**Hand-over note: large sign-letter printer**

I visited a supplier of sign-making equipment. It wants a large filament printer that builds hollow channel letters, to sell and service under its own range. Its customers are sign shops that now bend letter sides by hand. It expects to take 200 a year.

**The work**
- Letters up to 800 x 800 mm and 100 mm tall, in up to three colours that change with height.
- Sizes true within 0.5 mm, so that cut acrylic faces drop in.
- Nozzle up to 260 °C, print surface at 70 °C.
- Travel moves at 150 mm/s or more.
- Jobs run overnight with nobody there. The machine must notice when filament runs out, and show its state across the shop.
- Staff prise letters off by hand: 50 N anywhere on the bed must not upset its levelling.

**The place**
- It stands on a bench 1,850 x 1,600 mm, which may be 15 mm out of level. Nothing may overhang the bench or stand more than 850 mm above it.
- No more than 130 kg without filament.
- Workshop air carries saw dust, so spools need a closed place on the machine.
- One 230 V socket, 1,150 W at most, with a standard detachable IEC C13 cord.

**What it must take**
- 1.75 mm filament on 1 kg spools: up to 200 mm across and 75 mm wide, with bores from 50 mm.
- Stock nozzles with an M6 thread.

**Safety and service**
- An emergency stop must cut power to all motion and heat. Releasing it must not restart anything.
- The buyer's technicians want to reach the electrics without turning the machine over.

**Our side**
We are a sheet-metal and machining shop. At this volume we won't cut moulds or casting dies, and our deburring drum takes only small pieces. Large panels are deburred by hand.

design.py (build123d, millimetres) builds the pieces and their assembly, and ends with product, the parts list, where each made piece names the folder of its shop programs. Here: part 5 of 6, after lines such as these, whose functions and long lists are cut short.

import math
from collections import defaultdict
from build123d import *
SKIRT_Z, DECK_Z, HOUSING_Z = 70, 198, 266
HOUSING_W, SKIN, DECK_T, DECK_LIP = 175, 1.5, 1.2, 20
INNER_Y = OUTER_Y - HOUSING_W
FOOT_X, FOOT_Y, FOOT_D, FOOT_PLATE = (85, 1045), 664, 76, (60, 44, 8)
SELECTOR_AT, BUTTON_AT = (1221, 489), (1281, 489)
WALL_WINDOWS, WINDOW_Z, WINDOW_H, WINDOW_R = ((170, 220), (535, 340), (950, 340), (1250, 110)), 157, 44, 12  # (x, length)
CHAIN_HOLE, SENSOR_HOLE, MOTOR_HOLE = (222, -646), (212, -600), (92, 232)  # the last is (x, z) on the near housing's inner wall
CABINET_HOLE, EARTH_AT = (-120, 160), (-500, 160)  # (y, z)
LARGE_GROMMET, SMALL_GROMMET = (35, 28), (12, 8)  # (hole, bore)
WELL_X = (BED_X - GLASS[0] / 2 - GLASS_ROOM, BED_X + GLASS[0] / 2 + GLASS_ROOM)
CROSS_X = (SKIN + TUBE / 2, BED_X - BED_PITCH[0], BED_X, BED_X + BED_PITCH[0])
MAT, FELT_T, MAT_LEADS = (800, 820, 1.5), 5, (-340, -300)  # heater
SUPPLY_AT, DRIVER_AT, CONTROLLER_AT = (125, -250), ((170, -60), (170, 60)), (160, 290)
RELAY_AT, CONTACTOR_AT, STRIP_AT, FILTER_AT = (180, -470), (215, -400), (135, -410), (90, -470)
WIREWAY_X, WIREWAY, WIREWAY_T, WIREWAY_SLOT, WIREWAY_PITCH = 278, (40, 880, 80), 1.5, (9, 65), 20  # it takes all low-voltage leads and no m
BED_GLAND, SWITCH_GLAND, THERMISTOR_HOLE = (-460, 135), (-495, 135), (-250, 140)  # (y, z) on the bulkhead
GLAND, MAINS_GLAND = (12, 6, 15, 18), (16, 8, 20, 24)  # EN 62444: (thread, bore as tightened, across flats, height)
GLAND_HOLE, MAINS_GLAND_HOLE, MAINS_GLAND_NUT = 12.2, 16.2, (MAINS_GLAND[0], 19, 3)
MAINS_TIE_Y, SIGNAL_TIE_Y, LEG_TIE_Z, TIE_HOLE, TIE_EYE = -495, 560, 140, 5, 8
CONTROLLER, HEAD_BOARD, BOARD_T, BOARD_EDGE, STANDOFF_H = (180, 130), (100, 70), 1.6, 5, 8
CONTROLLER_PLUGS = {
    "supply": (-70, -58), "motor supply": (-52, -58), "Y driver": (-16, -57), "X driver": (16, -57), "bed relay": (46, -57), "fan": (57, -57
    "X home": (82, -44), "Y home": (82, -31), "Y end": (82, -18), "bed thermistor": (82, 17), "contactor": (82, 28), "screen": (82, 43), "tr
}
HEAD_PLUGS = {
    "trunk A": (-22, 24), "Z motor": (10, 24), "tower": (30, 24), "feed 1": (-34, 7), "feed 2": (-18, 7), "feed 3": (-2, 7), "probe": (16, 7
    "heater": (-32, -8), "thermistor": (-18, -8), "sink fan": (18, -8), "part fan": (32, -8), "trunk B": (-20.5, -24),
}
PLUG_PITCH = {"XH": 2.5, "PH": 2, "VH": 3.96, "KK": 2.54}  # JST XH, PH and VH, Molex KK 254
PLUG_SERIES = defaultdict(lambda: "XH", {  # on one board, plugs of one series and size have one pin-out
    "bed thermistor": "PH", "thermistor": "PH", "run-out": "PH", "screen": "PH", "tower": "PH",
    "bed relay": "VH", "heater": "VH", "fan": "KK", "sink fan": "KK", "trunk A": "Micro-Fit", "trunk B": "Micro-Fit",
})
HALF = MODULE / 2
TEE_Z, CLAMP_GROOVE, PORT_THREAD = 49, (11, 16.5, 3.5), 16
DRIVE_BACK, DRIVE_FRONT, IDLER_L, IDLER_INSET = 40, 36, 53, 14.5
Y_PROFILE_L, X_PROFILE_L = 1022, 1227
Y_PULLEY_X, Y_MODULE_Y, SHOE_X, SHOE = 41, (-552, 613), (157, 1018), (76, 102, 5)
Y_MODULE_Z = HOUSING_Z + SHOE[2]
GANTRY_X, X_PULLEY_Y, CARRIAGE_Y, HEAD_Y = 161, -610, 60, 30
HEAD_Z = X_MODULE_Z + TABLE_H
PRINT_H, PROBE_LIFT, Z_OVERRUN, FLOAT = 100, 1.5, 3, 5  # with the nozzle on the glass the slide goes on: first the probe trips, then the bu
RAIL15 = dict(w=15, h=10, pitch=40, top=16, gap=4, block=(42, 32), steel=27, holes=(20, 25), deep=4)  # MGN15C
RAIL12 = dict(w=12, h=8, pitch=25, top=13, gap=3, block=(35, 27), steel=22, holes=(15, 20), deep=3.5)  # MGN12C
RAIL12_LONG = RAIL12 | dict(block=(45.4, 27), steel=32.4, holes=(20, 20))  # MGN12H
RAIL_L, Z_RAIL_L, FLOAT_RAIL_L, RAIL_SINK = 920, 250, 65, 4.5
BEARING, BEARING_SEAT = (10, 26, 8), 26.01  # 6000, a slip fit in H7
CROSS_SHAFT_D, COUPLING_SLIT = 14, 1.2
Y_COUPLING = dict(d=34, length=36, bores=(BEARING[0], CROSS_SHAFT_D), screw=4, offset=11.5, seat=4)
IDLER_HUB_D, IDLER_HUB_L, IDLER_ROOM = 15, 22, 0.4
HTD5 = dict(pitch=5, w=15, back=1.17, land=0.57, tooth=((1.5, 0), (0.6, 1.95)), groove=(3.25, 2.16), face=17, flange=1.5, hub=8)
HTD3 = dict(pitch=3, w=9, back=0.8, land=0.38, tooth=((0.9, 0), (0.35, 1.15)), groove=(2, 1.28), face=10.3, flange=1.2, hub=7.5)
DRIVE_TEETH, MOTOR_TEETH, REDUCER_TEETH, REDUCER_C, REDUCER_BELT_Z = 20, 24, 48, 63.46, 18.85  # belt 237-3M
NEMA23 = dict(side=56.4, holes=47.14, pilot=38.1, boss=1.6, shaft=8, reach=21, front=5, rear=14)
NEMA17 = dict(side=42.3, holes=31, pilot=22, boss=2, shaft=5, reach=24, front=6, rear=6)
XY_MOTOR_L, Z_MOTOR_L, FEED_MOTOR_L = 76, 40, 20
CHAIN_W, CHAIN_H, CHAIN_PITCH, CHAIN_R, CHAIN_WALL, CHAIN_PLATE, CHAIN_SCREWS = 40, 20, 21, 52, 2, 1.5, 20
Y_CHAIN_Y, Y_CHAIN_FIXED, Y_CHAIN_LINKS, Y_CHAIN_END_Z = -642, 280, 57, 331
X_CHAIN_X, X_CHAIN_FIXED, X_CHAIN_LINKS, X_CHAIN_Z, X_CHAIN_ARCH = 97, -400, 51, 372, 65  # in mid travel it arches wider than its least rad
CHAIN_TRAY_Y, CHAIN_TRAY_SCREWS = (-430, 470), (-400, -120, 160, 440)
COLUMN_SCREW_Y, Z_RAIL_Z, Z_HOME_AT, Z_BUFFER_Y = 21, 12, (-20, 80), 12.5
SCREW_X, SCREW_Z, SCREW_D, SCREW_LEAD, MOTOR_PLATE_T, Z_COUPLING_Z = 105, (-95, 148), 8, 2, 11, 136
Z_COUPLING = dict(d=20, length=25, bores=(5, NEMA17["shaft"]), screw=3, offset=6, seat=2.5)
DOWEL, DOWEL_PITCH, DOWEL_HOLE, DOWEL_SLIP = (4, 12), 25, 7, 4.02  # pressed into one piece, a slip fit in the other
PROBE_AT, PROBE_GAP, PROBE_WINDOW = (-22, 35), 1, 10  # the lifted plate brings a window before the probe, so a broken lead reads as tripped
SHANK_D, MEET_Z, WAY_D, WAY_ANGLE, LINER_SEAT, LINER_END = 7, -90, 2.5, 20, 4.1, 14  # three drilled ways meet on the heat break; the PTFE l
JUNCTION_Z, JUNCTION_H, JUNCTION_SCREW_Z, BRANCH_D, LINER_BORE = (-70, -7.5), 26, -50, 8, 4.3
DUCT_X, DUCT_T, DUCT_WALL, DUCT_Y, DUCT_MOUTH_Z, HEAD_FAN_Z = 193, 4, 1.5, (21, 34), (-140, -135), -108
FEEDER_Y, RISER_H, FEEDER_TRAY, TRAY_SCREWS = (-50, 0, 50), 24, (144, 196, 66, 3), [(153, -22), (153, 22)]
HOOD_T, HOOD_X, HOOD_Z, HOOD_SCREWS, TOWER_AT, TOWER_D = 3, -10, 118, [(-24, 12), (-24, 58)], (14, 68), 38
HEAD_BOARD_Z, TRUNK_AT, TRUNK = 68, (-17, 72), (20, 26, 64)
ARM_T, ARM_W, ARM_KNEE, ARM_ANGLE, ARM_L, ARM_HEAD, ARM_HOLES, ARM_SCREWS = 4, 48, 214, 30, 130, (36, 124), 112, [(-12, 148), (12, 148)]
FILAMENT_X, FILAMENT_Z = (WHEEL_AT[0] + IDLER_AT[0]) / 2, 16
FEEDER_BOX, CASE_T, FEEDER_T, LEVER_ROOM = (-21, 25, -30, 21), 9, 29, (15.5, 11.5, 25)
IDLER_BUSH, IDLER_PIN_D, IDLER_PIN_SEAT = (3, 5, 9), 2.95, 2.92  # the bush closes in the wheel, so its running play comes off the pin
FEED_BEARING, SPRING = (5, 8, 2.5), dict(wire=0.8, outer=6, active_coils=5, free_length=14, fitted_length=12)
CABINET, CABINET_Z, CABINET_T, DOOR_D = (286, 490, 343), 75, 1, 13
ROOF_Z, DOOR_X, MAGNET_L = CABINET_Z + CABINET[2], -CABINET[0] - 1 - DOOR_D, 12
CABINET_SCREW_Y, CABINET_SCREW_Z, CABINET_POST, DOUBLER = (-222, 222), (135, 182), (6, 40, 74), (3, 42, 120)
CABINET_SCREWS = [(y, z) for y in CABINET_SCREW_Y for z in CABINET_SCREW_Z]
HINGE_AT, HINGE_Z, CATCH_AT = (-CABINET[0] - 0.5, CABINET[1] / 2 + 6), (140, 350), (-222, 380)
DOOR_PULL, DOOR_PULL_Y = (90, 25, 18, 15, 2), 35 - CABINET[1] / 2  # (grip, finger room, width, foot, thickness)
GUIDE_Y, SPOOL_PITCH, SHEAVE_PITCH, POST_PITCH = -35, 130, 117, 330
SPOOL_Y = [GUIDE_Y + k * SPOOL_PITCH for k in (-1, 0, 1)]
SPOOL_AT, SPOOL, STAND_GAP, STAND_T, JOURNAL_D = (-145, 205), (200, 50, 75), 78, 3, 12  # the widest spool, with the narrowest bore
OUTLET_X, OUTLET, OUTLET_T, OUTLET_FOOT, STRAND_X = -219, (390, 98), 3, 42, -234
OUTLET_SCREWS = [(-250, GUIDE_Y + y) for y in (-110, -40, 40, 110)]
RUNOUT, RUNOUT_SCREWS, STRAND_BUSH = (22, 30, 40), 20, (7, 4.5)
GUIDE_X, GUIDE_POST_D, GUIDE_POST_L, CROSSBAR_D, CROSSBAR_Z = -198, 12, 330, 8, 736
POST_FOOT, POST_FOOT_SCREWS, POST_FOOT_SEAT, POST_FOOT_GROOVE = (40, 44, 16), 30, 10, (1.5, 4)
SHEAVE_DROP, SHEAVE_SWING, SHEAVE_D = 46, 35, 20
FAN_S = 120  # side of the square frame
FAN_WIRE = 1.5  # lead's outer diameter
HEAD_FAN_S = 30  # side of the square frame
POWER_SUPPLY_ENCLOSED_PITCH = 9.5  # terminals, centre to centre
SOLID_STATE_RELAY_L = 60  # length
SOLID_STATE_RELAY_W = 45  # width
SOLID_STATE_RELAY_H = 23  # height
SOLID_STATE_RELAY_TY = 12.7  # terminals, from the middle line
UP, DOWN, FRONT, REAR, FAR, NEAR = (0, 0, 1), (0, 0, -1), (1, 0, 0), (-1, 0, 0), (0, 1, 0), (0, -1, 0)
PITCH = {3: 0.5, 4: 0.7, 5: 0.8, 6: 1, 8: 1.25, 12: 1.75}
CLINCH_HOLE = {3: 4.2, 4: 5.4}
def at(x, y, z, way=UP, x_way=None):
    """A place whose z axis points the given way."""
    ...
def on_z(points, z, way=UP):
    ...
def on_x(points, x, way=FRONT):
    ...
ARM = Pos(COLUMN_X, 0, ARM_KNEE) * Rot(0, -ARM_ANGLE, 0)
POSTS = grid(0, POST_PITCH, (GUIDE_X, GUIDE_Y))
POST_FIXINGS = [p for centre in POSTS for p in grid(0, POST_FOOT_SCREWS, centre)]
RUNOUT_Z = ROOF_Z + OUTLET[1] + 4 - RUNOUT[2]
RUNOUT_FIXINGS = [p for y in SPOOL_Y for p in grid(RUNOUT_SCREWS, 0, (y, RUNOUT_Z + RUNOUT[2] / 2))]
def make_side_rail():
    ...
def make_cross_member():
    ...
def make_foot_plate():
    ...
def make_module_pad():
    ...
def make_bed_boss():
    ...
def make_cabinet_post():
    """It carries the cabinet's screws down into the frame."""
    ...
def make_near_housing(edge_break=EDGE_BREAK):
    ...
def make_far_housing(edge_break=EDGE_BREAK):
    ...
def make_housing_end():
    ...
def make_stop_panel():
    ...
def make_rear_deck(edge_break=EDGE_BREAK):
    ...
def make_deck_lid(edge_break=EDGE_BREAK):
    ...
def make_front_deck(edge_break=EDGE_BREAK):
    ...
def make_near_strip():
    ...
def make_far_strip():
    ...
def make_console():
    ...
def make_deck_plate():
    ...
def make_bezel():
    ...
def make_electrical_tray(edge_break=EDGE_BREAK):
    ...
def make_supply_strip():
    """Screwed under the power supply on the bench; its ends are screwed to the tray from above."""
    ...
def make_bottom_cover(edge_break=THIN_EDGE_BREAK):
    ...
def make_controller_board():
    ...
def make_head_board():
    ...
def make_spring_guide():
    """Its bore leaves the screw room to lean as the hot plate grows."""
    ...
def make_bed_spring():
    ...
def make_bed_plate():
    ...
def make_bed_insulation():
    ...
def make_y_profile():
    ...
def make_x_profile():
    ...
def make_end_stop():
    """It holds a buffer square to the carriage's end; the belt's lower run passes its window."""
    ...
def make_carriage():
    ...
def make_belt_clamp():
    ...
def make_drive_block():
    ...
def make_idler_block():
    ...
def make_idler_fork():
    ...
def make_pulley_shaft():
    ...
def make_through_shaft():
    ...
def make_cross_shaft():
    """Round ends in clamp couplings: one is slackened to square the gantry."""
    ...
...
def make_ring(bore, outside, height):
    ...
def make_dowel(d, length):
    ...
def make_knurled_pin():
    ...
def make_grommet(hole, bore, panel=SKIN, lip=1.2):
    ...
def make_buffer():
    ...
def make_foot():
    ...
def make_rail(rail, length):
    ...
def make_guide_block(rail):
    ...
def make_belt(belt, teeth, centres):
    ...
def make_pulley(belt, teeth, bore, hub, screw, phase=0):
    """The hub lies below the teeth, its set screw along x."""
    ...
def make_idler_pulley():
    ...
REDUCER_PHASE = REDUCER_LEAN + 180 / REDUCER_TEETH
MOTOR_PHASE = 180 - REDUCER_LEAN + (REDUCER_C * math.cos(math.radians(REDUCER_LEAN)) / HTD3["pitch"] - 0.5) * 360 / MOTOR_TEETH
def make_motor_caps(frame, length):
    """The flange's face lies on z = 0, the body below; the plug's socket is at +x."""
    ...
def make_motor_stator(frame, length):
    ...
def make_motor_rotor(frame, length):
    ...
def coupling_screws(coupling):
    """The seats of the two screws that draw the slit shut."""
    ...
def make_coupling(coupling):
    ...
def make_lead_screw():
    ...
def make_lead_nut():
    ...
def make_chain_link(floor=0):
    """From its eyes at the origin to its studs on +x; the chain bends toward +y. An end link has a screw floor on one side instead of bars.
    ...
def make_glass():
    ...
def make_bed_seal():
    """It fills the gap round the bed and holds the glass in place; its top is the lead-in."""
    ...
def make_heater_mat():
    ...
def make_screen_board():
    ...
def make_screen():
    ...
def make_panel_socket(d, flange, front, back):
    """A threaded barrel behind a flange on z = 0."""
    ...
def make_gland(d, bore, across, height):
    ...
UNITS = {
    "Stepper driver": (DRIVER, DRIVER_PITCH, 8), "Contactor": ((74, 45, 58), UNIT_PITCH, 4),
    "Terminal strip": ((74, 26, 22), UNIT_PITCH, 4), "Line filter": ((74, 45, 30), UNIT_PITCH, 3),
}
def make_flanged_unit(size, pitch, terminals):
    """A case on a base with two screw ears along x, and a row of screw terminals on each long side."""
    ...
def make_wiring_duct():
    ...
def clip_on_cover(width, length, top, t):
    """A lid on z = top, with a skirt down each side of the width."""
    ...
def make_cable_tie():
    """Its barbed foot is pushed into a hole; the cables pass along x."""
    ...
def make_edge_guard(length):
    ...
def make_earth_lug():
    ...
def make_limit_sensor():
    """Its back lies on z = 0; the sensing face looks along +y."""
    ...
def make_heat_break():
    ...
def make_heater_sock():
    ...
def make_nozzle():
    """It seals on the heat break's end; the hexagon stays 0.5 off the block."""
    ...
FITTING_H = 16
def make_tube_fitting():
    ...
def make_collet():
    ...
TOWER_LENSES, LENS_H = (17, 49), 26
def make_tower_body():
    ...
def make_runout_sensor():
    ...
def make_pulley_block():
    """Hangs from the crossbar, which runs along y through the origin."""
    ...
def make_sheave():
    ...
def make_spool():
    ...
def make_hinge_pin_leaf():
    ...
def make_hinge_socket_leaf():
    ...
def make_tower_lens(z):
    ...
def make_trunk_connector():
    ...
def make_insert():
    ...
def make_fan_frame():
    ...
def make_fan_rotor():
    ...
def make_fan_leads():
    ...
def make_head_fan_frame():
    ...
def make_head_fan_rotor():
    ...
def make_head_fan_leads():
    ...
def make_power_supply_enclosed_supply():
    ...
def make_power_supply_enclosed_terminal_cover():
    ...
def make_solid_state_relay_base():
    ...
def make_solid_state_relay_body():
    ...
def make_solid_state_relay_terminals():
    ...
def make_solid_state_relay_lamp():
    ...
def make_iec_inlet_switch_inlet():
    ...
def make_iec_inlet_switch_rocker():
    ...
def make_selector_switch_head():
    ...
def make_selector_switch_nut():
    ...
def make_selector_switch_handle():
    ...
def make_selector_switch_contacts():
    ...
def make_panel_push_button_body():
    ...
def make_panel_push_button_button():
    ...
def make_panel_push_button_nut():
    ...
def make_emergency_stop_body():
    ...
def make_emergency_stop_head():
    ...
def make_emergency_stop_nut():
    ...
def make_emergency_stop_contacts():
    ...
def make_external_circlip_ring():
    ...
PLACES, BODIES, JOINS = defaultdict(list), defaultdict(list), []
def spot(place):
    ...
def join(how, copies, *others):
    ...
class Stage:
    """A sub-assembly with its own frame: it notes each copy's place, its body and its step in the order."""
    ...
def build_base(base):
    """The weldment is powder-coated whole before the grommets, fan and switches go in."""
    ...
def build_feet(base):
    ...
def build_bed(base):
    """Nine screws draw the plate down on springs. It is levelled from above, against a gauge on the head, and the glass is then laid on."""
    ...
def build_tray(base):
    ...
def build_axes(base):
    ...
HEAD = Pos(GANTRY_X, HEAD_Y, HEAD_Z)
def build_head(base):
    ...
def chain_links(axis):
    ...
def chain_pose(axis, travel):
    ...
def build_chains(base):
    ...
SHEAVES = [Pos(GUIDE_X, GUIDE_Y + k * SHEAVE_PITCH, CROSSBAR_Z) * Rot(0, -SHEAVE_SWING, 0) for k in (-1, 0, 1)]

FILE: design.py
def build_cabinet(base):
    box, door = base.aside("cabinet"), base.aside("door", body="door")
    shell = box.one("Cabinet shell")
    join("weld", box.many("Cabinet doubler", [Pos(-CABINET_T, y, 0) for y in CABINET_SCREW_Y], REAR), shell)
    floor = box.one("Cabinet floor", Pos(0, 0, CABINET_Z) * Rot(180, 0, 0), DOWN)
    stands = box.many("Spool stand", [Pos(SPOOL_AT[0], y, CABINET_Z + CABINET_T) * Rot(0, 0, turn) * Pos(0, STAND_GAP / 2, 0) for y in SPOOL_Y for turn in (0, 180)], travel=360)
    catch, roof = box.one("Catch bracket", way=FAR), box.one("Cabinet roof", Pos(0, 0, ROOF_Z))
    join("weld", stands, floor)
    join("weld", box.many("Roof rib", [Pos(0, y, ROOF_Z - CABINET_T) for x, y in POSTS]), roof, shell)
    box.by_way_of([0, 0, -15], [-300, 0, 0])
    join("weld", [floor, catch, roof, *box.many("Hinge pin leaf", [Pos(*HINGE_AT, z) for z in HINGE_Z], FAR)], shell)
    join("press", box.many("Clinch nut M4", on_z(OUTLET_SCREWS, ROOF_Z - CABINET_T, DOWN)), roof)
    join("glue", magnet := box.one("Door magnet", at(DOOR_X + CABINET_T + MAGNET_L, *CATCH_AT, REAR)), catch)  # after the coat is baked
    join("snap", box.one("Grommet", Pos(*ROOF_HOLE, ROOF_Z)), roof)
    base.take(box, REAR, 60)
    base.many("Button screw M6x12", on_x(CABINET_SCREWS, -CABINET_T - DOUBLER[0], REAR))

    outlet = base.one("Outlet plate")
    join("snap", base.many("Filament bush", on_z([(STRAND_X, y) for y in SPOOL_Y], ROOF_Z + OUTLET_T)), outlet)
    base.many("Button screw M4x8", on_z(OUTLET_SCREWS, ROOF_Z + OUTLET_T))
    base.one("Cable gland", at(OUTLET_X, GUIDE_Y - 40, ROOF_Z + 18, FRONT))
    base.one("Gland nut", at(OUTLET_X - OUTLET_T, GUIDE_Y - 40, ROOF_Z + 18, REAR))
    base.many("Run-out sensor", [Pos(STRAND_X, y, RUNOUT_Z) for y in SPOOL_Y], REAR)
    base.many("Cap screw M3x25", on_x(RUNOUT_FIXINGS, OUTLET_X - OUTLET_T - RUNOUT[0], REAR))
    for y in SPOOL_Y:
        base.one("Tube fitting", Pos(STRAND_X, y, RUNOUT_Z + RUNOUT[2]))
    base.many("Post foot", on_z(POSTS, ROOF_Z))
    base.many("Cap screw M5x16", on_z(POST_FIXINGS, ROOF_Z + POST_FOOT_SEAT))
    frame = base.aside("guide frame")
    frame.one("Crossbar", at(GUIDE_X, GUIDE_Y, CROSSBAR_Z, FAR))
    for place in SHEAVES:
        frame.step([frame.copy("Pulley block", place), frame.copy("Sheave", place * at(0, 0, -SHEAVE_DROP, FAR))], place, FAR, CROSSBAR_L)
    frame.many("Set screw M3x4", [place * Pos(0, 0, CROSSBAR_D / 2 + 4) for place in SHEAVES])
    for place, way in zip(on_z(POSTS, ROOF_Z), (NEAR, FAR)):
        frame.one("Guide post", place, way)
    frame.many("Cap screw M5x12", on_z(POSTS, CROSSBAR_Z + CROSSBAR_D / 2 + 12))
    base.take(frame, UP, 120)
    base.many("Set screw M6x12", [at(x + GUIDE_POST_D / 2 + 12, y, ROOF_Z + POST_FOOT[2] / 2, FRONT) for x, y in POSTS])

    for n, y in enumerate(SPOOL_Y, 1):
        reel = base.aside(f"reel {n}", at(SPOOL_AT[0], y, SPOOL_AT[1], FAR))
        join("rests", reel.one("Spindle"), *stands[2 * n - 2:2 * n])
        reel.one("Spool", travel=90, body=f"spool {n}")
        reel.joint(f"spool {n}", "hinge", Location())
        base.take(reel)
        base.by_way_of([0, 0, 40], [-300, 0, 0])
    leaf = door.one("Cabinet door", at(DOOR_X, 0, CABINET_Z + CABINET[2] / 2, FRONT))
    join("weld", door.many("Hinge socket leaf", [Pos(*HINGE_AT, z) for z in HINGE_Z], FAR), leaf)
    join("weld", door.one("Door pull", at(DOOR_X, DOOR_PULL_Y, CABINET_Z + CABINET[2] / 2, REAR)), leaf)
    base.take(door)
    base.by_way_of([0, 0, 25], [-60, 0, 0])
    base.joint("door", "hinge", at(*HINGE_AT, HINGE_Z[0], DOWN), range=[0, 210], lifts_off=True, holds_by=[magnet, leaf])


def build():
    base = Stage("printer")
    for stage in (build_base, build_bed, build_axes, build_head, build_chains, build_tray, build_feet, build_cabinet):
        stage(base)
    return base.steps


def copies(piece, shape):
    return [place * shape for place in PLACES[piece]]


def threads(places, d, depth, male=False, pitch=None):
    return [{"male": male, "d": d, "pitch": pitch or PITCH[d], "from": spot(place), "to": spot(place * Pos(0, 0, -depth))} for place in places]


def coupling_threads(coupling):
    start = coupling["seat"] + COUPLING_SLIT / 2
    return threads([seat * Pos(0, 0, -start) for seat in coupling_screws(coupling)], coupling["screw"], 2 * coupling["screw"])



BLACK, GREY, RED, BROWN, BLUE, EARTH = [f"{colour} plastic" for colour in ("black", "#a9a9b4", "red", "#6b3a1e", "blue", "#9bbf1e")]
CORE, LEAD, SHEATH = 2.6, 1.2, MAINS_GLAND[1]  # 1.5 and 0.25 mm2, and mains flex with cores of 1.5 mm2
PAIR = ((-1, RED), (1, BLACK))


def cable(d, finish, *way):
    """A name changes the body, a point is a corner to be rounded, and a Location is passed along its x axis."""
    body, marks, through = "base", [], []
    for item in way:
        if isinstance(item, str):
            body = item
        else:
            marks.append((body, item.position, item.x_axis.direction) if isinstance(item, Location) else (body, Vector(item), None))
    for k, (body, point, heading) in enumerate(marks):
        before, after = point - marks[max(k - 1, 0)][1], marks[min(k + 1, len(marks) - 1)][1] - point
        if heading is not None or k in (0, len(marks) - 1):
            passes = [(point, (before + after).normalized() if heading is None else heading)]
        else:
            reach = min(4 * d, before.length * (0.9 if k == 1 else 0.48), after.length * (0.9 if k == len(marks) - 2 else 0.48))
            passes = [(point + leg.normalized() * reach * side, leg.normalized()) for leg, side in ((before, -1), (after, 1))]
        through += [[body, [round(v, 2) for v in p], [round(v, 4) for v in u]] for p, u in passes]
    return {"d": d, "finish": finish, "through": through}


def on(piece, x, y, z, n=1):
    """A point of a copy, from the piece's own coordinates."""
    return (PLACES[piece][n - 1] * Pos(x, y, z)).position


def passing(point, heading):
    return Plane(point, x_dir=heading, z_dir=Vector(heading).cross(Vector(1, 2, 3))).location


def over(z, a, *corners):
    """Up from a to the level z, round the corners, and down or up to the last point."""
    *corners, b = corners
    return [a, (a.X, a.Y, z), *[(x, y, z) for x, y in corners], (b.X, b.Y, z), b]


def terminal(piece, k, side, n=1):
    (_, width, height), _, count = UNITS[piece]
    return on(piece, (k - (count - 1) / 2) * 10, side * (width / 2 - 5), height - 10.5, n)


def pin_offset(name, side):
    """From the middle of a two-way plug to one of its pins."""
    return side and side * PLUG_PITCH[PLUG_SERIES[name]] / 2


def plug(name, dx=0, dy=0):
    return on("Controller board", CONTROLLER_PLUGS[name][0] + dx, CONTROLLER_PLUGS[name][1] + dy, BOARD_T + 0.5)


def supply_terminal(k):
    """Its screw, and a point clear of the cover: live, neutral, earth, three of 0 V, three of 24 V."""
    return [on("Power supply", x, POWER_SUPPLY_ENCLOSED_PITCH * k - 49.75, 19) for x in (102, 120)]


def from_supply(k, z, *corners):
    screw, clear = supply_terminal(k)
    return [screw, *over(z, clear, *corners)]


def from_relay(end, side, z, *corners):
    """Out from under the cover: mains at the end -1, control at +1."""
    screw, clear = [on("Bed relay terminals", end * x, side * SOLID_STATE_RELAY_TY, 18) for x in (24.3, 44)]
    return [screw, *over(z, clear, *corners)]


def ducted(lane, enter, leave=None):
    """Corners in the wiring duct: in by the slot at one y, and out by the slot at another."""
    x, outside = WIREWAY_X + lane, WIREWAY_X - WIREWAY[0] / 2 - 25
    return [(outside, enter), (x, enter), *([] if leave is None else [(x, leave), (outside, leave)])]


def to_housing(side, start, z, lane, enter):
    """From a terminal along the wiring duct, out of its end, and through the guarded window of a side housing."""
    x, high = WIREWAY_X + lane, WINDOW_Z + (z - 128) / 2
    return [start, (start.X, enter, z), (x, enter, z), (x, side * (WIREWAY[1] / 2 + 12), z), (x - 45, side * (INNER_Y - 25), high), (x - 45, side * (INNER_Y + 30), high)]


def in_tie(n, beside=0):
    return PLACES["Cable tie"][n - 1] * Pos(0, beside, TIE_EYE)


def in_chain(axis, lane):
    *links, end = [place * Pos(CHAIN_PITCH / 2, 0, lane) for place in chain_links(axis)]
    return [*[item for k, place in enumerate(links, 1) if k % 2 for item in (f"{axis} link {k}", place)], "gantry" if axis == "Y" else "X carriage", end]


def mains_wires():
    """All lie in the near end of the bay; beyond the bulkhead they are sheathed, and held by glands and ties."""
    lug, wires = on("Earth lug", 11, 0, 2.2), []
    strip, contactor = lambda k, side: terminal("Terminal strip", k, side), lambda k, side: terminal("Contactor", k, side)
    for k, side, colour in ((0, 1, BROWN), (2, -1, BLUE)):  # through both poles of the inlet's rocker
        pin, pole, tab = [on("Mains inlet", side * x, y, -31) for x, y in ((7, -15.5), (4, 10.5), (4, 17.5))]
        wires.append((colour, pin, pin + (12, 0, 0), pole + (12, 0, 0), pole))
        wires.append((colour, tab, *over(128, tab + (28, 0, 0), terminal("Line filter", k, -1))))
    tab, mat = on("Mains inlet", 0, -11.5, -31), [on("Heater mat", MAT_LEADS[0], MAT_LEADS[1] + y, -8) for y in (8, -8)]
    switch, zero = [on("Power switch contacts", 0, y, -43.5) for y in (15, -15)], supply_terminal(3)
    bed = [Vector(RELAY_AT[0], *BED_GLAND), (mat[0].X, *BED_GLAND), Vector(mat[0].X, -330, BED_GLAND[1])]
    console = [Vector(RELAY_AT[0] - 20, *SWITCH_GLAND), passing((CROSS_X[1] + 10, *SWITCH_GLAND), FRONT), in_tie(1), in_tie(2), in_tie(2) * Pos(5 * SHEATH, 5 * SHEATH) * Rot(0, 0, 90),
               in_tie(6), in_tie(7), in_tie(8), (WELL_X[1] + 10, SELECTOR_AT[1], LEG_TIE_Z), Vector(*SELECTOR_AT, 190)]
    wires += [
        (EARTH, tab, tab + (20, 0, 0), (tab.X + 20, lug.Y + 22, lug.Z), lug + (0, 22, 0), lug),
        (EARTH, lug, lug + (0, 14, 0), *over(lug.Z, lug + (40, 14, 0), strip(2, -1))[2:]),
        (EARTH, *over(112, on("Earth lug", 11, 0, 2.2, 3), strip(2, -1))),
        (EARTH, *over(186, on("Earth lug", 11, 0, 2.2, 4), (71, -130), (140, -130), strip(2, 1))),  # with slack to lift the lid
        (EARTH, *over(126, terminal("Line filter", 1, 1), strip(2, -1))),
        (EARTH, *from_supply(2, 124, zero[1]), zero[0]),  # 0 V is earthed
        (BLUE, *over(120, terminal("Line filter", 2, 1), strip(1, -1))),
        *[(colour, *from_supply(k, 130 + 3 * k, strip(k, 1))) for k, colour in enumerate((BROWN, BLUE, EARTH))],
        (BROWN, *over(150, strip(0, 1), contactor(0, 1))),
        (BROWN, *from_relay(-1, 1, 146, contactor(0, -1))),
        (BROWN, *from_relay(-1, -1, bed[0].Z, bed[0] - (20, 0, 0))[:-1], bed[0]),
        *[(colour, *over(bed[0].Z, strip(k, -1), bed[0] - (20, 0, 0))[:-1], bed[0]) for k, colour in ((1, BLUE), (2, EARTH))],
        *[(colour, bed[-1], (end.X, end.Y, bed[-1].Z), end) for colour, end in zip((BROWN, BLUE), mat)],
        (EARTH, bed[-1], *over(165, bed[-1] + (0, 20, 0), on("Earth lug", 11, 0, 2.2, 2))),
        *[(BROWN, *over(console[0].Z, end, console[0] - (35, 0, 0))[:-1], console[0]) for end in (terminal("Line filter", 0, 1), strip(0, -1))],
        *[(BROWN, console[-1], end - (0, 0, 14), end) for end in switch],
    ]
    return [cable(CORE, *wire) for wire in wires] + [cable(SHEATH, BLACK, *bed), cable(SHEATH, BLACK, *console)]


def power_wires():
    switched, behind = terminal("Contactor", 2, -1), SUPPLY_AT[1] - 120
    wires = [
        (BLACK, *from_supply(3, 118, *ducted(-12, behind, 190), plug("supply", 2.54))),
        (RED, *from_supply(6, 121, *ducted(-12, behind, 190), plug("supply", -2.54))),
        (BLACK, *from_supply(4, 124, *ducted(-12, behind, 190), plug("motor supply", 2.54))),
        (RED, *from_supply(7, 144, (CONTACTOR_AT[0] + 5, behind + 8), terminal("Contactor", 2, 1))),
        (RED, *over(146, switched, *ducted(-12, -410, 190)[1:], plug("motor supply", -2.54))),
    ]
    for n, (_, y) in enumerate(DRIVER_AT, 1):
        wires.append((RED, *over(146 + 3 * n, switched, *ducted(-12, -410, y - 30)[1:], terminal("Stepper driver", 7, -1, n))))
        wires.append((BLACK, *from_supply(5, 124 + 3 * n, *ducted(-12, behind, y - 30), terminal("Stepper driver", 6, -1, n))))
    return [cable(CORE, *wire) for wire in wires]


def stop_circuit():
    """Fused 24 V, both contacts of the stop button, the start button or the contactor's own pole, the coil, the controller's transistor."""
    stop = [on("Stop button contacts", x, y, -46.5) for x, y in ((-5, -14), (-5, 14), (5, -14), (5, 14))]
    start, contactor = [on("Start button body", x, 0, -36) for x in (-5.5, 5.5)], lambda k, side: terminal("Contactor", k, side)
    z, lane, back = 141, -6, Vector(-25, 0, 0)
    first, last = Vector(WIREWAY_X + lane, 380, z), Vector(1215, SIGNAL_TIE_Y, WINDOW_Z)
    cores = [
        (RED, *over(z, plug("contactor", 0, pin_offset("contactor", -1)), (WIREWAY_X + lane, 310), first)[:-1]),
        *[(colour, *over(z, contactor(1, side), *ducted(lane, CONTACTOR_AT[1] + 30 * side), first)[:-1]) for side, colour in ((-1, BLUE), (1, GREY))],
        (RED, last, stop[0] + back, stop[0]),
        (RED, stop[1], stop[1] + back / 2, stop[2] + back / 2, stop[2]),
        (BLUE, last, stop[3] + back, stop[3]),
        (BLUE, stop[3], stop[3] + back, (stop[3].X + back.X, SIGNAL_TIE_Y, WINDOW_Z), (start[0].X, start[0].Y, WINDOW_Z), start[0]),
        (GREY, last, (start[1].X, start[1].Y, WINDOW_Z), start[1]),
        (GREY, *over(148, contactor(1, 1), contactor(3, 1))),
        (BLACK, *over(138, contactor(3, -1), *ducted(lane, -430, 330), plug("contactor", 0, pin_offset("contactor", 1)))),
    ]
    return [cable(LEAD, *core) for core in cores] + [cable(5, GREY, first, *to_housing(1, first, z, lane, 0)[-3:], *[in_tie(n, -2) for n in (3, 4, 5)], last)]


def base_leads():
    home, end = [on("Limit sensor", 0, -13, 4.5, n) for n in (1, 2)]
    x, y = SENSOR_HOLE
    groove = Y_MODULE_Y[0] - HALF + 1.5, Y_MODULE_Z + sum(CLAMP_GROOVE[:2]) / 2
    motor, screen, usb = on("Axis motor caps", NEMA23["side"] / 2 + 4, 0, 3 - XY_MOTOR_L), on("Screen board", 5, 0, -16), on("USB socket", 0, 0, -22)
    fan, gland = on("Fan leads", 0, -FAN_S / 2 - 12, FAN_WIRE / 2), on("Cable gland", 0, 0, 0)
    sensors = [on("Run-out sensor", 0, side * RUNOUT[1] / 2, 10, n) for n in (1, 2, 3) for side in (-1, 1)]
    roof = [passing((x, y, ROOF_Z + z), way) for x, y, z, way in ((-182, -30, 6, FAR), (-135, 100, 4, FRONT), (-82, 0, 4, NEAR), (-112, -165, 14, (-1, -2, 0.2)))]
    return [
        *[cable(4, GREY, *over(130 + 5 * n, plug(f"{axis} driver"), terminal("Stepper driver", 3, 1, n))) for n, axis in ((1, "Y"), (2, "X"))],
        cable(5, BLACK, *to_housing(-1, terminal("Stepper driver", 2, -1), 150, 0, -110), (MOTOR_HOLE[0], -INNER_Y - 30, 168), (MOTOR_HOLE[0], -INNER_Y - 30, MOTOR_HOLE[1]),
              (MOTOR_HOLE[0], -470, MOTOR_HOLE[1]), (MOTOR_HOLE[0], -470, 290), (MOTOR_HOLE[0], motor.Y, motor.Z), motor),
        cable(3, BLACK, *to_housing(-1, plug("Y home"), 110, 0, 250), (x, y - 2, 170), (x, y - 2, home.Z - 12), home - (0, 0, 12), home),
        cable(3, BLACK, *to_housing(-1, plug("Y end"), 110, 4, 270), (x, y + 2, 170), (x, y + 2, groove[1]), (x + 25, *groove), (end.X - 45, *groove), end - (22, 2, 15), end - (0, 0, 13), end),
        *[cable(LEAD, colour, *from_relay(1, -s, 114 + s, *ducted(-6, -430, 210), plug("bed relay", pin_offset("bed relay", s)))) for s, colour in PAIR],
        cable(3, GREY, *over(THERMISTOR_HOLE[1], plug("bed thermistor"), *ducted(4, 310, THERMISTOR_HOLE[0])[1:3], (360, THERMISTOR_HOLE[0]), on("Heater mat", MAT_LEADS[0] + 12, MAT_LEADS[1], -8))),
        cable(4, GREY, *to_housing(1, plug("screen"), 130, -10, 330), *[in_tie(n, 2.5) for n in (3, 4, 5)], (screen.X - 10, screen.Y, 142), screen - (10, 0, 0)),
        cable(4, BLACK, usb, (screen.X, usb.Y, usb.Z), screen - (0, 0, 40), screen),
        *[cable(LEAD, colour, *to_housing(-1, plug("fan", pin_offset("fan", s)), 108 + s, -6, 230), fan + (14, 30, s), fan + (14, 2, s), fan + (0, 0, s)) for s, colour in PAIR],
        cable(4, BLACK, *over(135, plug("run-out"), *ducted(-6, 230, -130), Vector(70, CABINET_HOLE[0], 135))[:-1], (35, *CABINET_HOLE), (-25, *CABINET_HOLE), (-25, CABINET_HOLE[0], 360), (*ROOF_HOLE, 360), (*ROOF_HOLE, ROOF_Z + 24),
              *[place * Rot(0, 0, 180) for place in roof[::-1]], gland + (37, 0, 0), gland - (26, 0, 0), (STRAND_X - 5, gland.Y, sensors[2].Z), sensors[2]),
        cable(3, BLACK, sensors[1], sensors[2]),
        cable(3, BLACK, sensors[3], sensors[4]),
    ]

def gantry_cables():
    def to_gantry(start, lane, x):
        """Through the grommet and the Y chain, and up behind the X module's drive block."""
        y = CHAIN_HOLE[1] + lane
        slant = [(CHAIN_HOLE[0] + s, y, HOUSING_Z - SKIN / 2 + s) for s in (-40, 17)]
        return [*start, (*slant[0][:2], 168), slant[0], slant[1], (Y_CHAIN_FIXED, y, HOUSING_Z + CHAIN_H / 2), *in_chain("Y", Y_CHAIN_Y - y),
                passing((88, y, Y_CHAIN_END_Z + 26), UP), passing((x, y + 30, X_CHAIN_Z + 14), FAR)]

    motor, sensor = on("Axis motor caps", NEMA23["side"] / 2 + 4, 0, 3 - XY_MOTOR_L, 2), on("Limit sensor", 0, -13, 5.5, 3)
    found = [
        cable(5, GREY, *to_gantry(to_housing(-1, terminal("Stepper driver", 2, -1, 2), 150, 8, 10), 6.3, 102), (106, motor.Y + 30, X_CHAIN_Z + 20), motor + (0, 30, 0), motor),
        cable(3, BLACK, *to_gantry(to_housing(-1, plug("X home"), 114, 2, 250), 10.6, 107), (sensor.X, CHAIN_TRAY_Y[0] - 40, X_CHAIN_Z + 3), (sensor.X, sensor.Y, X_CHAIN_Z + 3), sensor),
    ]
    for name, lane, height, level in (("trunk A", -7.5, -18, 132), ("trunk B", 0, 12, 122)):
        end, x = on("Trunk connector", -TRUNK[1] / 2, 0, TRUNK[0] / 2) + (0, 0, height), X_CHAIN_X + lane - 1
        found.append(cable(7, GREY, *to_gantry(to_housing(-1, plug(name), level, 14, 350), lane, x), *in_chain("X", lane - 1), (x, end.Y - 40, X_CHAIN_Z + CHAIN_H / 2 + 2 * CHAIN_R), end - (0, 40, 0), end))
    return found


def head_leads():
    def way(*points):
        return [HEAD.position + point for point in points]

    def from_board(name, x, side=0):
        pin = on("Head board", *HEAD_PLUGS[name], BOARD_T + 0.5) + (0, pin_offset(name, side), 0)
        return ["X carriage", pin, (GANTRY_X + x, pin.Y, pin.Z)]

    def to_head(name, k, side=0):
        """The loom hangs in a bight beside the slide, deep enough for the Z stroke."""
        y, z = -38 - 3.2 * (k % 3) + 0.7 * side, 3.2 * (k // 3)
        return [*from_board(name, 22 + 2 * k, side), *way((22 + 2 * k, y, 62 + z)), passing(*way((85, y, 4 + z)), FRONT), "head", passing(*way((132, y, 66 + z)), (1, 0, 1))]

    found = [
        cable(4, BLACK, *from_board("Z motor", 18), *way((18, -42, 64), (-20, -48, 70), (45, -36, 200), (45, 45, 211), (SCREW_X, 45, 211)), on("Z motor caps", NEMA17["side"] / 2 + 4, 0, 3 - Z_MOTOR_L)),
        cable(3, BLACK, *from_board("Z home", 38), *way((38, *Z_HOME_AT)), on("Barrel sensor", 0, 0, 36)),
        cable(3, "yellow plastic", *from_board("tower", TOWER_AT[0]), on("Tower body", 0, 0, -12)),
        cable(3, BLACK, *from_board("probe", 34), *way((34, -38, 68)), passing(*way((60, -50, 0)), FRONT), "Z slide", *way((81, -50, PROBE_AT[1]), (81, *PROBE_AT)), on("Barrel sensor", 0, 0, 36, 2)),
    ]
    for name, y, colour in (("trunk A", -7, "white plastic"), ("trunk B", 7, RED)):
        found.append(cable(4, colour, *from_board(name, 18), on("Trunk connector", -3, y, -28), on("Trunk connector", -3, y, -5)))
    for n in (1, 2, 3):
        socket = on("Feed motor caps", NEMA17["side"] / 2 + 4, 0, 3 - FEED_MOTOR_L, n)
        found.append(cable(3, BLACK, *to_head(f"feed {n}", (3, 4, 7)[n - 1]), *way((152, -40, 82 + 4 * n)), (socket.X, socket.Y, HEAD_Z + 82 + 4 * n), socket))
    for k, (name, end, last) in zip((0, 1, 2, 5), (
        ("heater", on("Heater cartridge", 0, 0, 20), (0, -22, 0)), ("thermistor", on("Thermistor", 0, 0, 20), (0, -22, 0)),
        *[(name, on("Head fan leads", 0, -HEAD_FAN_S / 2 - 12, 0.5, n), (0, 0, 14)) for n, name in ((1, "sink fan"), (2, "part fan"))],
    )):
        for s, colour in PAIR:
            y, tip = -72 - 3 * k + 0.7 * s, end + ((0, s * 0.8, 0) if name == "sink fan" else (s * 0.8, 0, 0))
            around = [(200 + s, DUCT_Y[1], -67)] * (name == "part fan")
            found.append(cable(LEAD, colour, *to_head(name, k, side=s), *way((142, -54, 80), (138, y, 50), (138, y, -20), (160 + 20 * min(k, 2) + s, -36, -74), *around), tip + last, tip))
    return found


def filament_paths():
    """Each strand from its spool to its feeder, and the PTFE liner from there into the hot end mount.
    The bare strand slides through both fittings, and the spool pays out what the head's travel takes."""
    found = []
    for n, (y, sheave, side, colour) in enumerate(zip(SPOOL_Y, SHEAVES, (-1, 0, 1), ("#d8cf7a", "#6f8fd0", "#d9a8cf")), 1):
        eye, collet = HEAD * ARM * Pos(ARM_HOLES, FEEDER_Y[n - 1], 0) * Rot(0, 90, 0), on("Collet", 0, 0, 0, n)
        found.append(cable(1.75, f"{colour} plastic", (STRAND_X, y, SPOOL_AT[1]), passing((STRAND_X, y, RUNOUT_Z + RUNOUT[2] + FITTING_H), UP), sheave * Pos(-14, 0, 9.5 - SHEAVE_DROP), sheave * Pos(14, 0, 9.5 - SHEAVE_DROP),
                           passing((-90, (4 * sheave.position.Y + eye.position.Y) / 5, 731), (1, (eye.position.Y - sheave.position.Y) / 450, 0.18)),
                           "X carriage", passing((eye.position.X - 80, eye.position.Y, 750), (1, 0, -0.1)), eye * Pos(-7, 0, 0), eye * Pos(FITTING_H, 0, 0), "head", passing(collet + (0, 0, 20), DOWN), collet))
        found.append(cable(4, "white plastic", "head", on("Feeder body", FILAMENT_X, FEEDER_BOX[2] + 6, FILAMENT_Z, n), passing((collet.X, collet.Y, HEAD_Z + JUNCTION_Z[1]), DOWN),
                           *[HEAD * on_branch(side, angle) * Rot(0, 90, 0) for angle in (BRANCH_ANGLE, WAY_ANGLE) if side], HEAD * on_way(side, LINER_END) * Rot(0, 90, 0)))
    return found


LETTER, STRIDE = [(0, 0), (5, -5), (12, -5), (12, 1), (10, 1), (10, -3), (5, -3), (5, -5)], 2 * CHAIN_PITCH
LAYER, BEAD, PARK = 0.3, 50, 1200


def show():
    moves, fed = [], defaultdict(int)

    def feed(n, degrees):
        fed[n] += degrees
        return {f"feed {n}": fed[n]}

    for side, (a, b) in enumerate(zip(LETTER, LETTER[1:])):
        strides, strand = max(abs(q - p) for p, q in zip(a, b)), (side + 1) // 2
        if side in (3, 5):
            moves += [{"move": feed(strand - 1, -PARK), "seconds": 0.2}, {"move": feed(strand, PARK), "seconds": 0.2}]
        for k in range(1, strides + 1):
            move = feed(strand, BEAD) if side else {}
            for axis, p, q in zip("YX", a, b):
                if p != q:
                    travel = STRIDE * (p + (q - p) * k / strides)
                    move |= {f"{axis} axis": travel, **chain_pose(axis, travel)}
            moves.append({"move": move, "seconds": 0.16, "steady": True})
        if not side:
            moves.append({"move": {"Z axis": LAYER - PRINT_H}, "seconds": 0.5})
    return moves + [{"move": {"Z axis": 0}, "seconds": 0.5}]


if __name__ == "__main__":
    order = build()
    assembly = Compound(children=[
        *copies("Side rail", make_side_rail()),  # Side rail
        *copies("Cross member", make_cross_member()),  # Cross member
        *copies("Foot plate", make_foot_plate()),  # Foot plate
        *copies("Module pad", make_module_pad()),  # Module pad
        *copies("Bed boss", make_bed_boss()),  # Bed boss
        *copies("Cabinet post", make_cabinet_post()),  # Cabinet post
        *copies("Near housing", make_near_housing()),  # Near housing
        *copies("Far housing", make_far_housing()),  # Far housing
        *copies("Housing end", make_housing_end()),  # Housing end
        *copies("Stop panel", make_stop_panel()),  # Stop panel
        *copies("Rear deck", make_rear_deck()),  # Rear deck
        *copies("Front deck", make_front_deck()),  # Front deck
        *copies("Near strip", make_near_strip()),  # Near strip
        *copies("Far strip", make_far_strip()),  # Far strip
        *copies("Console", make_console()),  # Console
        *copies("Deck plate", make_deck_plate()),  # Deck plate
        *copies("Bezel", make_bezel()),  # Bezel
        *copies("Electrical tray", make_electrical_tray()),  # Electrical tray
        *copies("Supply strip", make_supply_strip()),  # Supply strip
        *copies("Bottom cover", make_bottom_cover()),  # Bottom cover
        *copies("Controller board", make_controller_board()),  # Controller board
        *copies("Head board", make_head_board()),  # Head board
        *copies("Bed spring", make_bed_spring()),  # Bed spring
        *copies("Spring guide", make_spring_guide()),  # Spring guide
        *copies("Bed plate", make_bed_plate()),  # Bed plate
        *copies("Bed insulation", make_bed_insulation()),  # Bed insulation
        *copies("Y profile", make_y_profile()),  # Y profile
        *copies("X profile", make_x_profile()),  # X profile
        *copies("End stop", make_end_stop()),  # End stop
        *copies("Carriage", make_carriage()),  # Carriage
        *copies("Belt clamp", make_belt_clamp()),  # Belt clamp
        *copies("Drive block", make_drive_block()),  # Drive block
        *copies("Idler block", make_idler_block()),  # Idler block
        *copies("Idler fork", make_idler_fork()),  # Idler fork
        *copies("Pulley shaft", make_pulley_shaft()),  # Pulley shaft
        *copies("Through shaft", make_through_shaft()),  # Through shaft
        *copies("Cross shaft", make_cross_shaft()),  # Cross shaft
        *copies("Reducer plate", make_reducer_plate()),  # Reducer plate
        *copies("Reducer cover", make_reducer_cover()),  # Reducer cover
        *copies("Module shoe", make_module_shoe()),  # Module shoe
        *copies("Y toe clamp", make_y_toe_clamp()),  # Y toe clamp
        *copies("X toe clamp", make_x_toe_clamp()),  # X toe clamp
        *copies("Gantry adapter", make_gantry_adapter()),  # Gantry adapter
        *copies("Sensor flag", make_sensor_flag()),  # Sensor flag
        *copies("Y chain bracket", make_y_chain_bracket()),  # Y chain bracket
        *copies("X chain bracket", make_x_chain_bracket()),  # X chain bracket
        *copies("Chain tray", make_chain_tray()),  # Chain tray
        *copies("Saddle", make_saddle()),  # Saddle
        *copies("Z column", make_z_column()),  # Z column
        *copies("Z motor plate", make_z_motor_plate()),  # Z motor plate
        *copies("Slide plate", make_slide_plate()),  # Slide plate
        *copies("Nut block", make_nut_block()),  # Nut block
        *copies("Slide cap", make_slide_cap()),  # Slide cap
        *copies("Head plate", make_head_plate()),  # Head plate
        *copies("Hanger", make_hanger()),  # Hanger
        *copies("Hot end mount", make_hot_end_mount()),  # Hot end mount
        *copies("Junction", make_junction()),  # Junction
        *copies("Heat sink", make_heat_sink()),  # Heat sink
        *copies("Heater block", make_heater_block()),  # Heater block
        *copies("Feeder tray", make_feeder_tray()),  # Feeder tray
        *copies("Fan duct", make_fan_duct()),  # Fan duct
        *copies("Feeder riser", make_feeder_riser()),  # Feeder riser
        *copies("Feeder case", make_feeder_case()),  # Feeder case
        *copies("Feeder body", make_feeder_body()),  # Feeder body
        *copies("Feeder lever", make_feeder_lever()),  # Feeder lever
        *copies("Pinion", make_pinion()),  # Pinion
        *copies("Feed gear", make_feed_gear()),  # Feed gear
        *copies("Feed wheel", make_feed_wheel()),  # Feed wheel
        *copies("Feeder spring", make_feeder_spring()),  # Feeder spring
        *copies("Hood", make_hood()),  # Hood
        *copies("Outlet plate", make_outlet_plate()),  # Outlet plate
        *copies("Guide arm", make_guide_arm()),  # Guide arm
        *copies("Spool stand", make_spool_stand()),  # Spool stand
        *copies("Roof rib", make_roof_rib()),  # Roof rib
        *copies("Cabinet shell", make_cabinet_shell()),  # Cabinet shell
        *copies("Cabinet doubler", make_cabinet_doubler()),  # Cabinet doubler
        *copies("Cabinet floor", make_cabinet_floor()),  # Cabinet floor
        *copies("Cabinet roof", make_cabinet_roof()),  # Cabinet roof
        *copies("Cabinet door", make_cabinet_door()),  # Cabinet door
        *copies("Door pull", make_door_pull()),  # Door pull
        *copies("Catch bracket", make_catch_bracket()),  # Catch bracket
        *copies("Deck lid", make_deck_lid()),  # Deck lid
        *copies("Spindle", make_spindle()),  # Spindle
        *copies("Post foot", make_post_foot()),  # Post foot
        *copies("Guide post", make_guide_post()),  # Guide post
        *copies("Crossbar", make_crossbar()),  # Crossbar
        *copies("Cap screw M3x8", make_cap_screw(3, 8)),  # Cap screw M3x8
        *copies("Cap screw M3x10", make_cap_screw(3, 10)),  # Cap screw M3x10
        *copies("Cap screw M3x12", make_cap_screw(3, 12)),  # Cap screw M3x12
        *copies("Cap screw M3x20", make_cap_screw(3, 20)),  # Cap screw M3x20
        *copies("Cap screw M3x25", make_cap_screw(3, 25)),  # Cap screw M3x25
        *copies("Cap screw M3x30", make_cap_screw(3, 30)),  # Cap screw M3x30
        *copies("Cap screw M3x40", make_cap_screw(3, 40)),  # Cap screw M3x40
        *copies("Cap screw M4x8", make_cap_screw(4, 8)),  # Cap screw M4x8
        *copies("Cap screw M4x12", make_cap_screw(4, 12)),  # Cap screw M4x12
        *copies("Cap screw M4x16", make_cap_screw(4, 16)),  # Cap screw M4x16
        *copies("Cap screw M4x20", make_cap_screw(4, 20)),  # Cap screw M4x20
        *copies("Cap screw M5x12", make_cap_screw(5, 12)),  # Cap screw M5x12
        *copies("Cap screw M5x16", make_cap_screw(5, 16)),  # Cap screw M5x16
        *copies("Cap screw M5x20", make_cap_screw(5, 20)),  # Cap screw M5x20
        *copies("Cap screw M5x60", make_cap_screw(5, 60)),  # Cap screw M5x60
        *copies("Cap screw M5x80", make_cap_screw(5, 80)),  # Cap screw M5x80
        *copies("Cap screw M6x20", make_cap_screw(6, 20)),  # Cap screw M6x20
        *copies("Button screw M3x5", make_button_screw(3, 5)),  # Button screw M3x5
        *copies("Button screw M3x6", make_button_screw(3, 6)),  # Button screw M3x6
        *copies("Button screw M3x8", make_button_screw(3, 8)),  # Button screw M3x8
        *copies("Button screw M3x10", make_button_screw(3, 10)),  # Button screw M3x10
        *copies("Button screw M4x5", make_button_screw(4, 5)),  # Button screw M4x5
        *copies("Button screw M4x8", make_button_screw(4, 8)),  # Button screw M4x8
        *copies("Button screw M4x10", make_button_screw(4, 10)),  # Button screw M4x10
        *copies("Button screw M4x30", make_button_screw(4, 30)),  # Button screw M4x30
        *copies("Button screw M6x12", make_button_screw(6, 12)),  # Button screw M6x12
        *copies("Countersunk screw M4x8", make_countersunk_screw(4, 8)),  # Countersunk screw M4x8
        *copies("Countersunk screw M4x10", make_countersunk_screw(4, 10)),  # Countersunk screw M4x10
        *copies("Countersunk screw M4x60", make_countersunk_screw(4, 60)),  # Countersunk screw M4x60
        *copies("Countersunk screw M5x12", make_countersunk_screw(5, 12)),  # Countersunk screw M5x12
        *copies("Set screw M3x3", make_set_screw(3, 3)),  # Set screw M3x3
        *copies("Set screw M3x4", make_set_screw(3, 4)),  # Set screw M3x4
        *copies("Set screw M4x6", make_set_screw(4, 6)),  # Set screw M4x6
        *copies("Set screw M5x10", make_set_screw(5, 10)),  # Set screw M5x10
        *copies("Set screw M6x12", make_set_screw(6, 12)),  # Set screw M6x12
        *copies("Tapping screw 4.2", make_tapping_screw(4.2, 9.5)),  # Tapping screw 4.2
        *copies("Tapping screw 2.9", make_tapping_screw(2.9, 16)),  # Tapping screw 2.9
        *copies("Nut M4", make_nut(4, 7, 3.2)),  # Nut M4
        *copies("Nut M12", make_nut(12, 18, 10.8)),  # Nut M12
        *copies("Thin nut M12", make_nut(12, 18, 6)),  # Thin nut M12
        *copies("Gland nut", make_nut(12, 18, 6)),  # Gland nut
        *copies("Mains gland nut", make_nut(*MAINS_GLAND_NUT)),  # Mains gland nut
        *copies("Sensor nut", make_nut(8, 13, 4)),  # Sensor nut
        *copies("Square nut M3", make_nut(3, 5.5, 1.8, 4)),  # Square nut M3
        *copies("Clinch nut M4", make_clinch_nut(4, 7.9, 2)),  # Clinch nut M4
        *copies("Standoff", make_ring(3, CLINCH_HOLE[3], STANDOFF_H)),  # Standoff
        *copies("Insert M3", make_insert()),  # Insert M3
        *copies("Shoulder screw", make_shoulder_screw()),  # Shoulder screw
        *copies("Thumbscrew", make_thumbscrew()),  # Thumbscrew
        *copies("Idler axle", make_dowel(10, 36)),  # Idler axle
        *copies("Dowel 4x12", make_dowel(*DOWEL)),  # Dowel 4x12
        *copies("Feed shaft", make_dowel(5, 24)),  # Feed shaft
        *copies("Idler pin", make_dowel(IDLER_PIN_D, 15)),  # Idler pin
        *copies("Pivot pin", make_knurled_pin()),  # Pivot pin
        *copies("Bearing outer ring", make_ring(15.7, *BEARING[1:])),  # Bearing outer ring
        *copies("Bearing inner ring", make_ring(BEARING[0], 15.1, BEARING[2])),  # Bearing inner ring
        *copies("Feed bearing outer ring", make_ring(6.3, *FEED_BEARING[1:])),  # Feed bearing outer ring
        *copies("Feed bearing inner ring", make_ring(FEED_BEARING[0], 6.2, FEED_BEARING[2])),  # Feed bearing inner ring
        *copies("Idler bush", make_ring(*IDLER_BUSH)),  # Idler bush
        *copies("Grommet", make_grommet(*SMALL_GROMMET)),  # Grommet
        *copies("Large grommet", make_grommet(*LARGE_GROMMET)),  # Large grommet
        *copies("Edge guard", make_edge_guard(WALL_WINDOWS[0][1])),  # Edge guard
        *copies("Short edge guard", make_edge_guard(WALL_WINDOWS[3][1])),  # Short edge guard
        *copies("Cable tie", make_cable_tie()),  # Cable tie
        *copies("Filament bush", make_grommet(*STRAND_BUSH, OUTLET_T, 0.4)),  # Filament bush
        *copies("Buffer", make_buffer()),  # Buffer
        *copies("Foot", make_foot()),  # Foot
        *copies("Foot pad", make_ring(0, FOOT_D - 2, 5)),  # Foot pad
        *copies("Module rail", make_rail(RAIL15, RAIL_L)),  # Module rail
        *copies("Module block", make_guide_block(RAIL15)),  # Module block
        *copies("Z rail", make_rail(RAIL12, Z_RAIL_L)),  # Z rail
        *copies("Z block", make_guide_block(RAIL12)),  # Z block
        *copies("Float rail", make_rail(RAIL12_LONG, FLOAT_RAIL_L)),  # Float rail
        *copies("Float block", make_guide_block(RAIL12_LONG)),  # Float block
        *copies("Y belt", make_belt(HTD5, (DRIVE_TEETH, DRIVE_TEETH), DRIVE_FRONT + Y_PROFILE_L + IDLER_INSET)),  # Y belt
        *copies("X belt", make_belt(HTD5, (DRIVE_TEETH, DRIVE_TEETH), DRIVE_FRONT + X_PROFILE_L + IDLER_INSET)),  # X belt
        *copies("Reducer belt", make_belt(HTD3, (REDUCER_TEETH, MOTOR_TEETH), REDUCER_C)),  # Reducer belt
        *copies("Drive pulley", make_pulley(HTD5, DRIVE_TEETH, 10, 23, 4, 180 / DRIVE_TEETH)),  # Drive pulley
        *copies("Idler pulley", make_idler_pulley()),  # Idler pulley
        *copies("Idler hub", make_ring(BEARING[0], IDLER_HUB_D, IDLER_HUB_L)),  # Idler hub
        *copies("Motor pulley", make_pulley(HTD3, MOTOR_TEETH, 8, 18, 4, MOTOR_PHASE)),  # Motor pulley
        *copies("Reducer pulley", make_pulley(HTD3, REDUCER_TEETH, 10, 33, 5, REDUCER_PHASE)),  # Reducer pulley
        *copies("Axis motor caps", make_motor_caps(NEMA23, XY_MOTOR_L)),  # Axis motor caps
        *copies("Axis motor stator", make_motor_stator(NEMA23, XY_MOTOR_L)),  # Axis motor stator
        *copies("Axis motor rotor", make_motor_rotor(NEMA23, XY_MOTOR_L)),  # Axis motor rotor
        *copies("Z motor caps", make_motor_caps(NEMA17, Z_MOTOR_L)),  # Z motor caps
        *copies("Z motor stator", make_motor_stator(NEMA17, Z_MOTOR_L)),  # Z motor stator
        *copies("Z motor rotor", make_motor_rotor(NEMA17, Z_MOTOR_L)),  # Z motor rotor
        *copies("Feed motor caps", make_motor_caps(NEMA17, FEED_MOTOR_L)),  # Feed motor caps
        *copies("Feed motor stator", make_motor_stator(NEMA17, FEED_MOTOR_L)),  # Feed motor stator
        *copies("Feed motor rotor", make_motor_rotor(NEMA17, FEED_MOTOR_L)),  # Feed motor rotor
        *copies("Y coupling", make_coupling(Y_COUPLING)),  # Y coupling
        *copies("Z coupling", make_coupling(Z_COUPLING)),  # Z coupling
        *copies("Lead screw", make_lead_screw()),  # Lead screw
        *copies("Lead nut", make_lead_nut()),  # Lead nut
        *copies("Chain link", make_chain_link()),  # Chain link
        *copies("Chain end", make_chain_link(-1)),  # Chain end
        *copies("Inner chain end", make_chain_link(1)),  # Inner chain end
        *copies("Glass", make_glass()),  # Glass
        *copies("Bed seal", make_bed_seal()),  # Bed seal
        *copies("Heater mat", make_heater_mat()),  # Heater mat
        *copies("Screen board", make_screen_board()),  # Screen board
        *copies("Screen", make_screen()),  # Screen
        *copies("USB socket", make_panel_socket(22, 26, 2, 22)),  # USB socket
        *copies("USB socket nut", make_nut(22, 25, 3)),  # USB socket nut
        *copies("Cable gland", make_gland(*GLAND)),  # Cable gland
        *copies("Mains gland", make_gland(*MAINS_GLAND)),  # Mains gland
        *copies("Stepper driver", make_flanged_unit(*UNITS["Stepper driver"])),  # Stepper driver
        *copies("Contactor", make_flanged_unit(*UNITS["Contactor"])),  # Contactor
        *copies("Terminal strip", make_flanged_unit(*UNITS["Terminal strip"])),  # Terminal strip
        *copies("Line filter", make_flanged_unit(*UNITS["Line filter"])),  # Line filter
        *copies("Wiring duct", make_wiring_duct()),  # Wiring duct
        *copies("Wiring duct cover", clip_on_cover(*WIREWAY, 1.2)),  # Wiring duct cover
        *copies("Earth lug", make_earth_lug()),  # Earth lug
        *copies("Limit sensor", make_limit_sensor()),  # Limit sensor
        *copies("Barrel sensor", make_dowel(8, 36)),  # Barrel sensor
        *copies("Heat break", make_heat_break()),  # Heat break
        *copies("Nozzle", make_nozzle()),  # Nozzle
        *copies("Heater sock", make_heater_sock()),  # Heater sock
        *copies("Heater cartridge", make_dowel(6, 20)),  # Heater cartridge
        *copies("Thermistor", make_dowel(3, 20)),  # Thermistor
        *copies("Collet", make_collet()),  # Collet
        *copies("Tower body", make_tower_body()),  # Tower body
        *copies("Green lens", make_tower_lens(TOWER_LENSES[0])),  # Green lens
        *copies("Red lens", make_tower_lens(TOWER_LENSES[1])),  # Red lens
        *copies("Trunk connector", make_trunk_connector()),  # Trunk connector
        *copies("Run-out sensor", make_runout_sensor()),  # Run-out sensor
        *copies("Pulley block", make_pulley_block()),  # Pulley block
        *copies("Sheave", make_sheave()),  # Sheave
        *copies("Spool", make_spool()),  # Spool
        *copies("Hinge pin leaf", make_hinge_pin_leaf()),  # Hinge pin leaf
        *copies("Hinge socket leaf", make_hinge_socket_leaf()),  # Hinge socket leaf
        *copies("Door magnet", make_ring(0, 12, MAGNET_L)),  # Door magnet
        *copies("Fan frame", make_fan_frame()),  # Fan frame
        *copies("Fan rotor", make_fan_rotor()),  # Fan rotor
        *copies("Fan leads", make_fan_leads()),  # Fan leads
        *copies("Head fan frame", make_head_fan_frame()),  # Head fan frame
        *copies("Head fan rotor", make_head_fan_rotor()),  # Head fan rotor
        *copies("Head fan leads", make_head_fan_leads()),  # Head fan leads
        *copies("Power supply", make_power_supply_enclosed_supply()),  # Power supply
        *copies("Terminal cover", make_power_supply_enclosed_terminal_cover()),  # Terminal cover
        *copies("Bed relay base", make_solid_state_relay_base()),  # Bed relay base
        *copies("Bed relay body", make_solid_state_relay_body()),  # Bed relay body
        *copies("Bed relay terminals", make_solid_state_relay_terminals()),  # Bed relay terminals
        *copies("Bed relay lamp", make_solid_state_relay_lamp()),  # Bed relay lamp
        *copies("Bed relay cover", clip_on_cover(SOLID_STATE_RELAY_W - 1, SOLID_STATE_RELAY_L, SOLID_STATE_RELAY_H, 1)),  # Bed relay cover
        *copies("Mains inlet", make_iec_inlet_switch_inlet()),  # Mains inlet
        *copies("Mains rocker", make_iec_inlet_switch_rocker()),  # Mains rocker
        *copies("Power switch head", make_selector_switch_head()),  # Power switch head
        *copies("Power switch nut", make_selector_switch_nut()),  # Power switch nut
        *copies("Power switch handle", make_selector_switch_handle()),  # Power switch handle
        *copies("Power switch contacts", make_selector_switch_contacts()),  # Power switch contacts
        *copies("Start button body", make_panel_push_button_body()),  # Start button body
        *copies("Start button cap", make_panel_push_button_button()),  # Start button cap
        *copies("Start button nut", make_panel_push_button_nut()),  # Start button nut
        *copies("Stop button body", make_emergency_stop_body()),  # Stop button body
        *copies("Stop button head", make_emergency_stop_head()),  # Stop button head
        *copies("Stop button nut", make_emergency_stop_nut()),  # Stop button nut
        *copies("Stop button contacts", make_emergency_stop_contacts()),  # Stop button contacts
        *copies("Tube fitting", make_tube_fitting()),  # Tube fitting
        *copies("Circlip", make_external_circlip_ring()),  # Circlip
    ])

    product = {
        "name": "Large-format 3D sign letter printer",
        "yearly": 200,
        "pieces": {
            "Side rail": {"folder": "side_rail", "material": "mild steel S235", "finish": "#2c2b2d paint"},
            "Cross member": {"folder": "cross_member", "material": "mild steel S235", "finish": "#2c2b2d paint"},
            "Foot plate": {"folder": "foot_plate", "material": "mild steel S235", "finish": "#2c2b2d paint"},
            "Module pad": {"folder": "module_pad", "material": "mild steel S235", "finish": "#2c2b2d paint"},
            "Bed boss": {"folder": "bed_boss", "material": "mild steel S235", "finish": "#2c2b2d paint"},
            "Cabinet post": {"folder": "cabinet_post", "material": "mild steel S235", "finish": "#2c2b2d paint"},
            "Near housing": {"folder": "near_housing", "material": "steel DC01", "finish": "#2c2b2d paint"},
            "Far housing": {"folder": "far_housing", "material": "steel DC01", "finish": "#2c2b2d paint"},
            "Housing end": {"folder": "housing_end", "material": "steel DC01", "finish": "#2c2b2d paint"},
            "Stop panel": {"folder": "stop_panel", "material": "steel DC01", "finish": "#2c2b2d paint"},
            "Rear deck": {"folder": "rear_deck", "material": "steel DC01", "finish": "#2c2b2d paint"},
            "Front deck": {"folder": "front_deck", "material": "steel DC01", "finish": "#2c2b2d paint"},
            "Near strip": {"folder": "near_strip", "material": "steel DC01", "finish": "#2c2b2d paint"},
            "Far strip": {"folder": "far_strip", "material": "steel DC01", "finish": "#2c2b2d paint"},
            "Console": {"folder": "console", "material": "steel DC01", "finish": "#2c2b2d paint"},
            "Deck plate": {"folder": "deck_plate", "material": "aluminium 6061-T6", "finish": "anodised aluminium"},
            "Bezel": {"folder": "bezel", "material": "acrylic", "finish": "black plastic"},
            "Electrical tray": {"folder": "electrical_tray", "material": "aluminium 5052-H32", "finish": "aluminium"},
            "Supply strip": {"folder": "supply_strip", "material": "mild steel S235", "finish": "zinc steel"},
            "Bottom cover": {"folder": "bottom_cover", "material": "aluminium 5052-H32", "finish": "aluminium"},
            "Controller board": {"folder": "controller_board", "material": "FR4", "finish": "green plastic"},
            "Head board": {"folder": "head_board", "material": "FR4", "finish": "green plastic"},
            "Bed spring": {"folder": "bed_spring", "material": "spring steel", "finish": "steel"},
            "Spring guide": {"folder": "spring_guide", "material": "aluminium 6061-T6", "finish": "aluminium"},
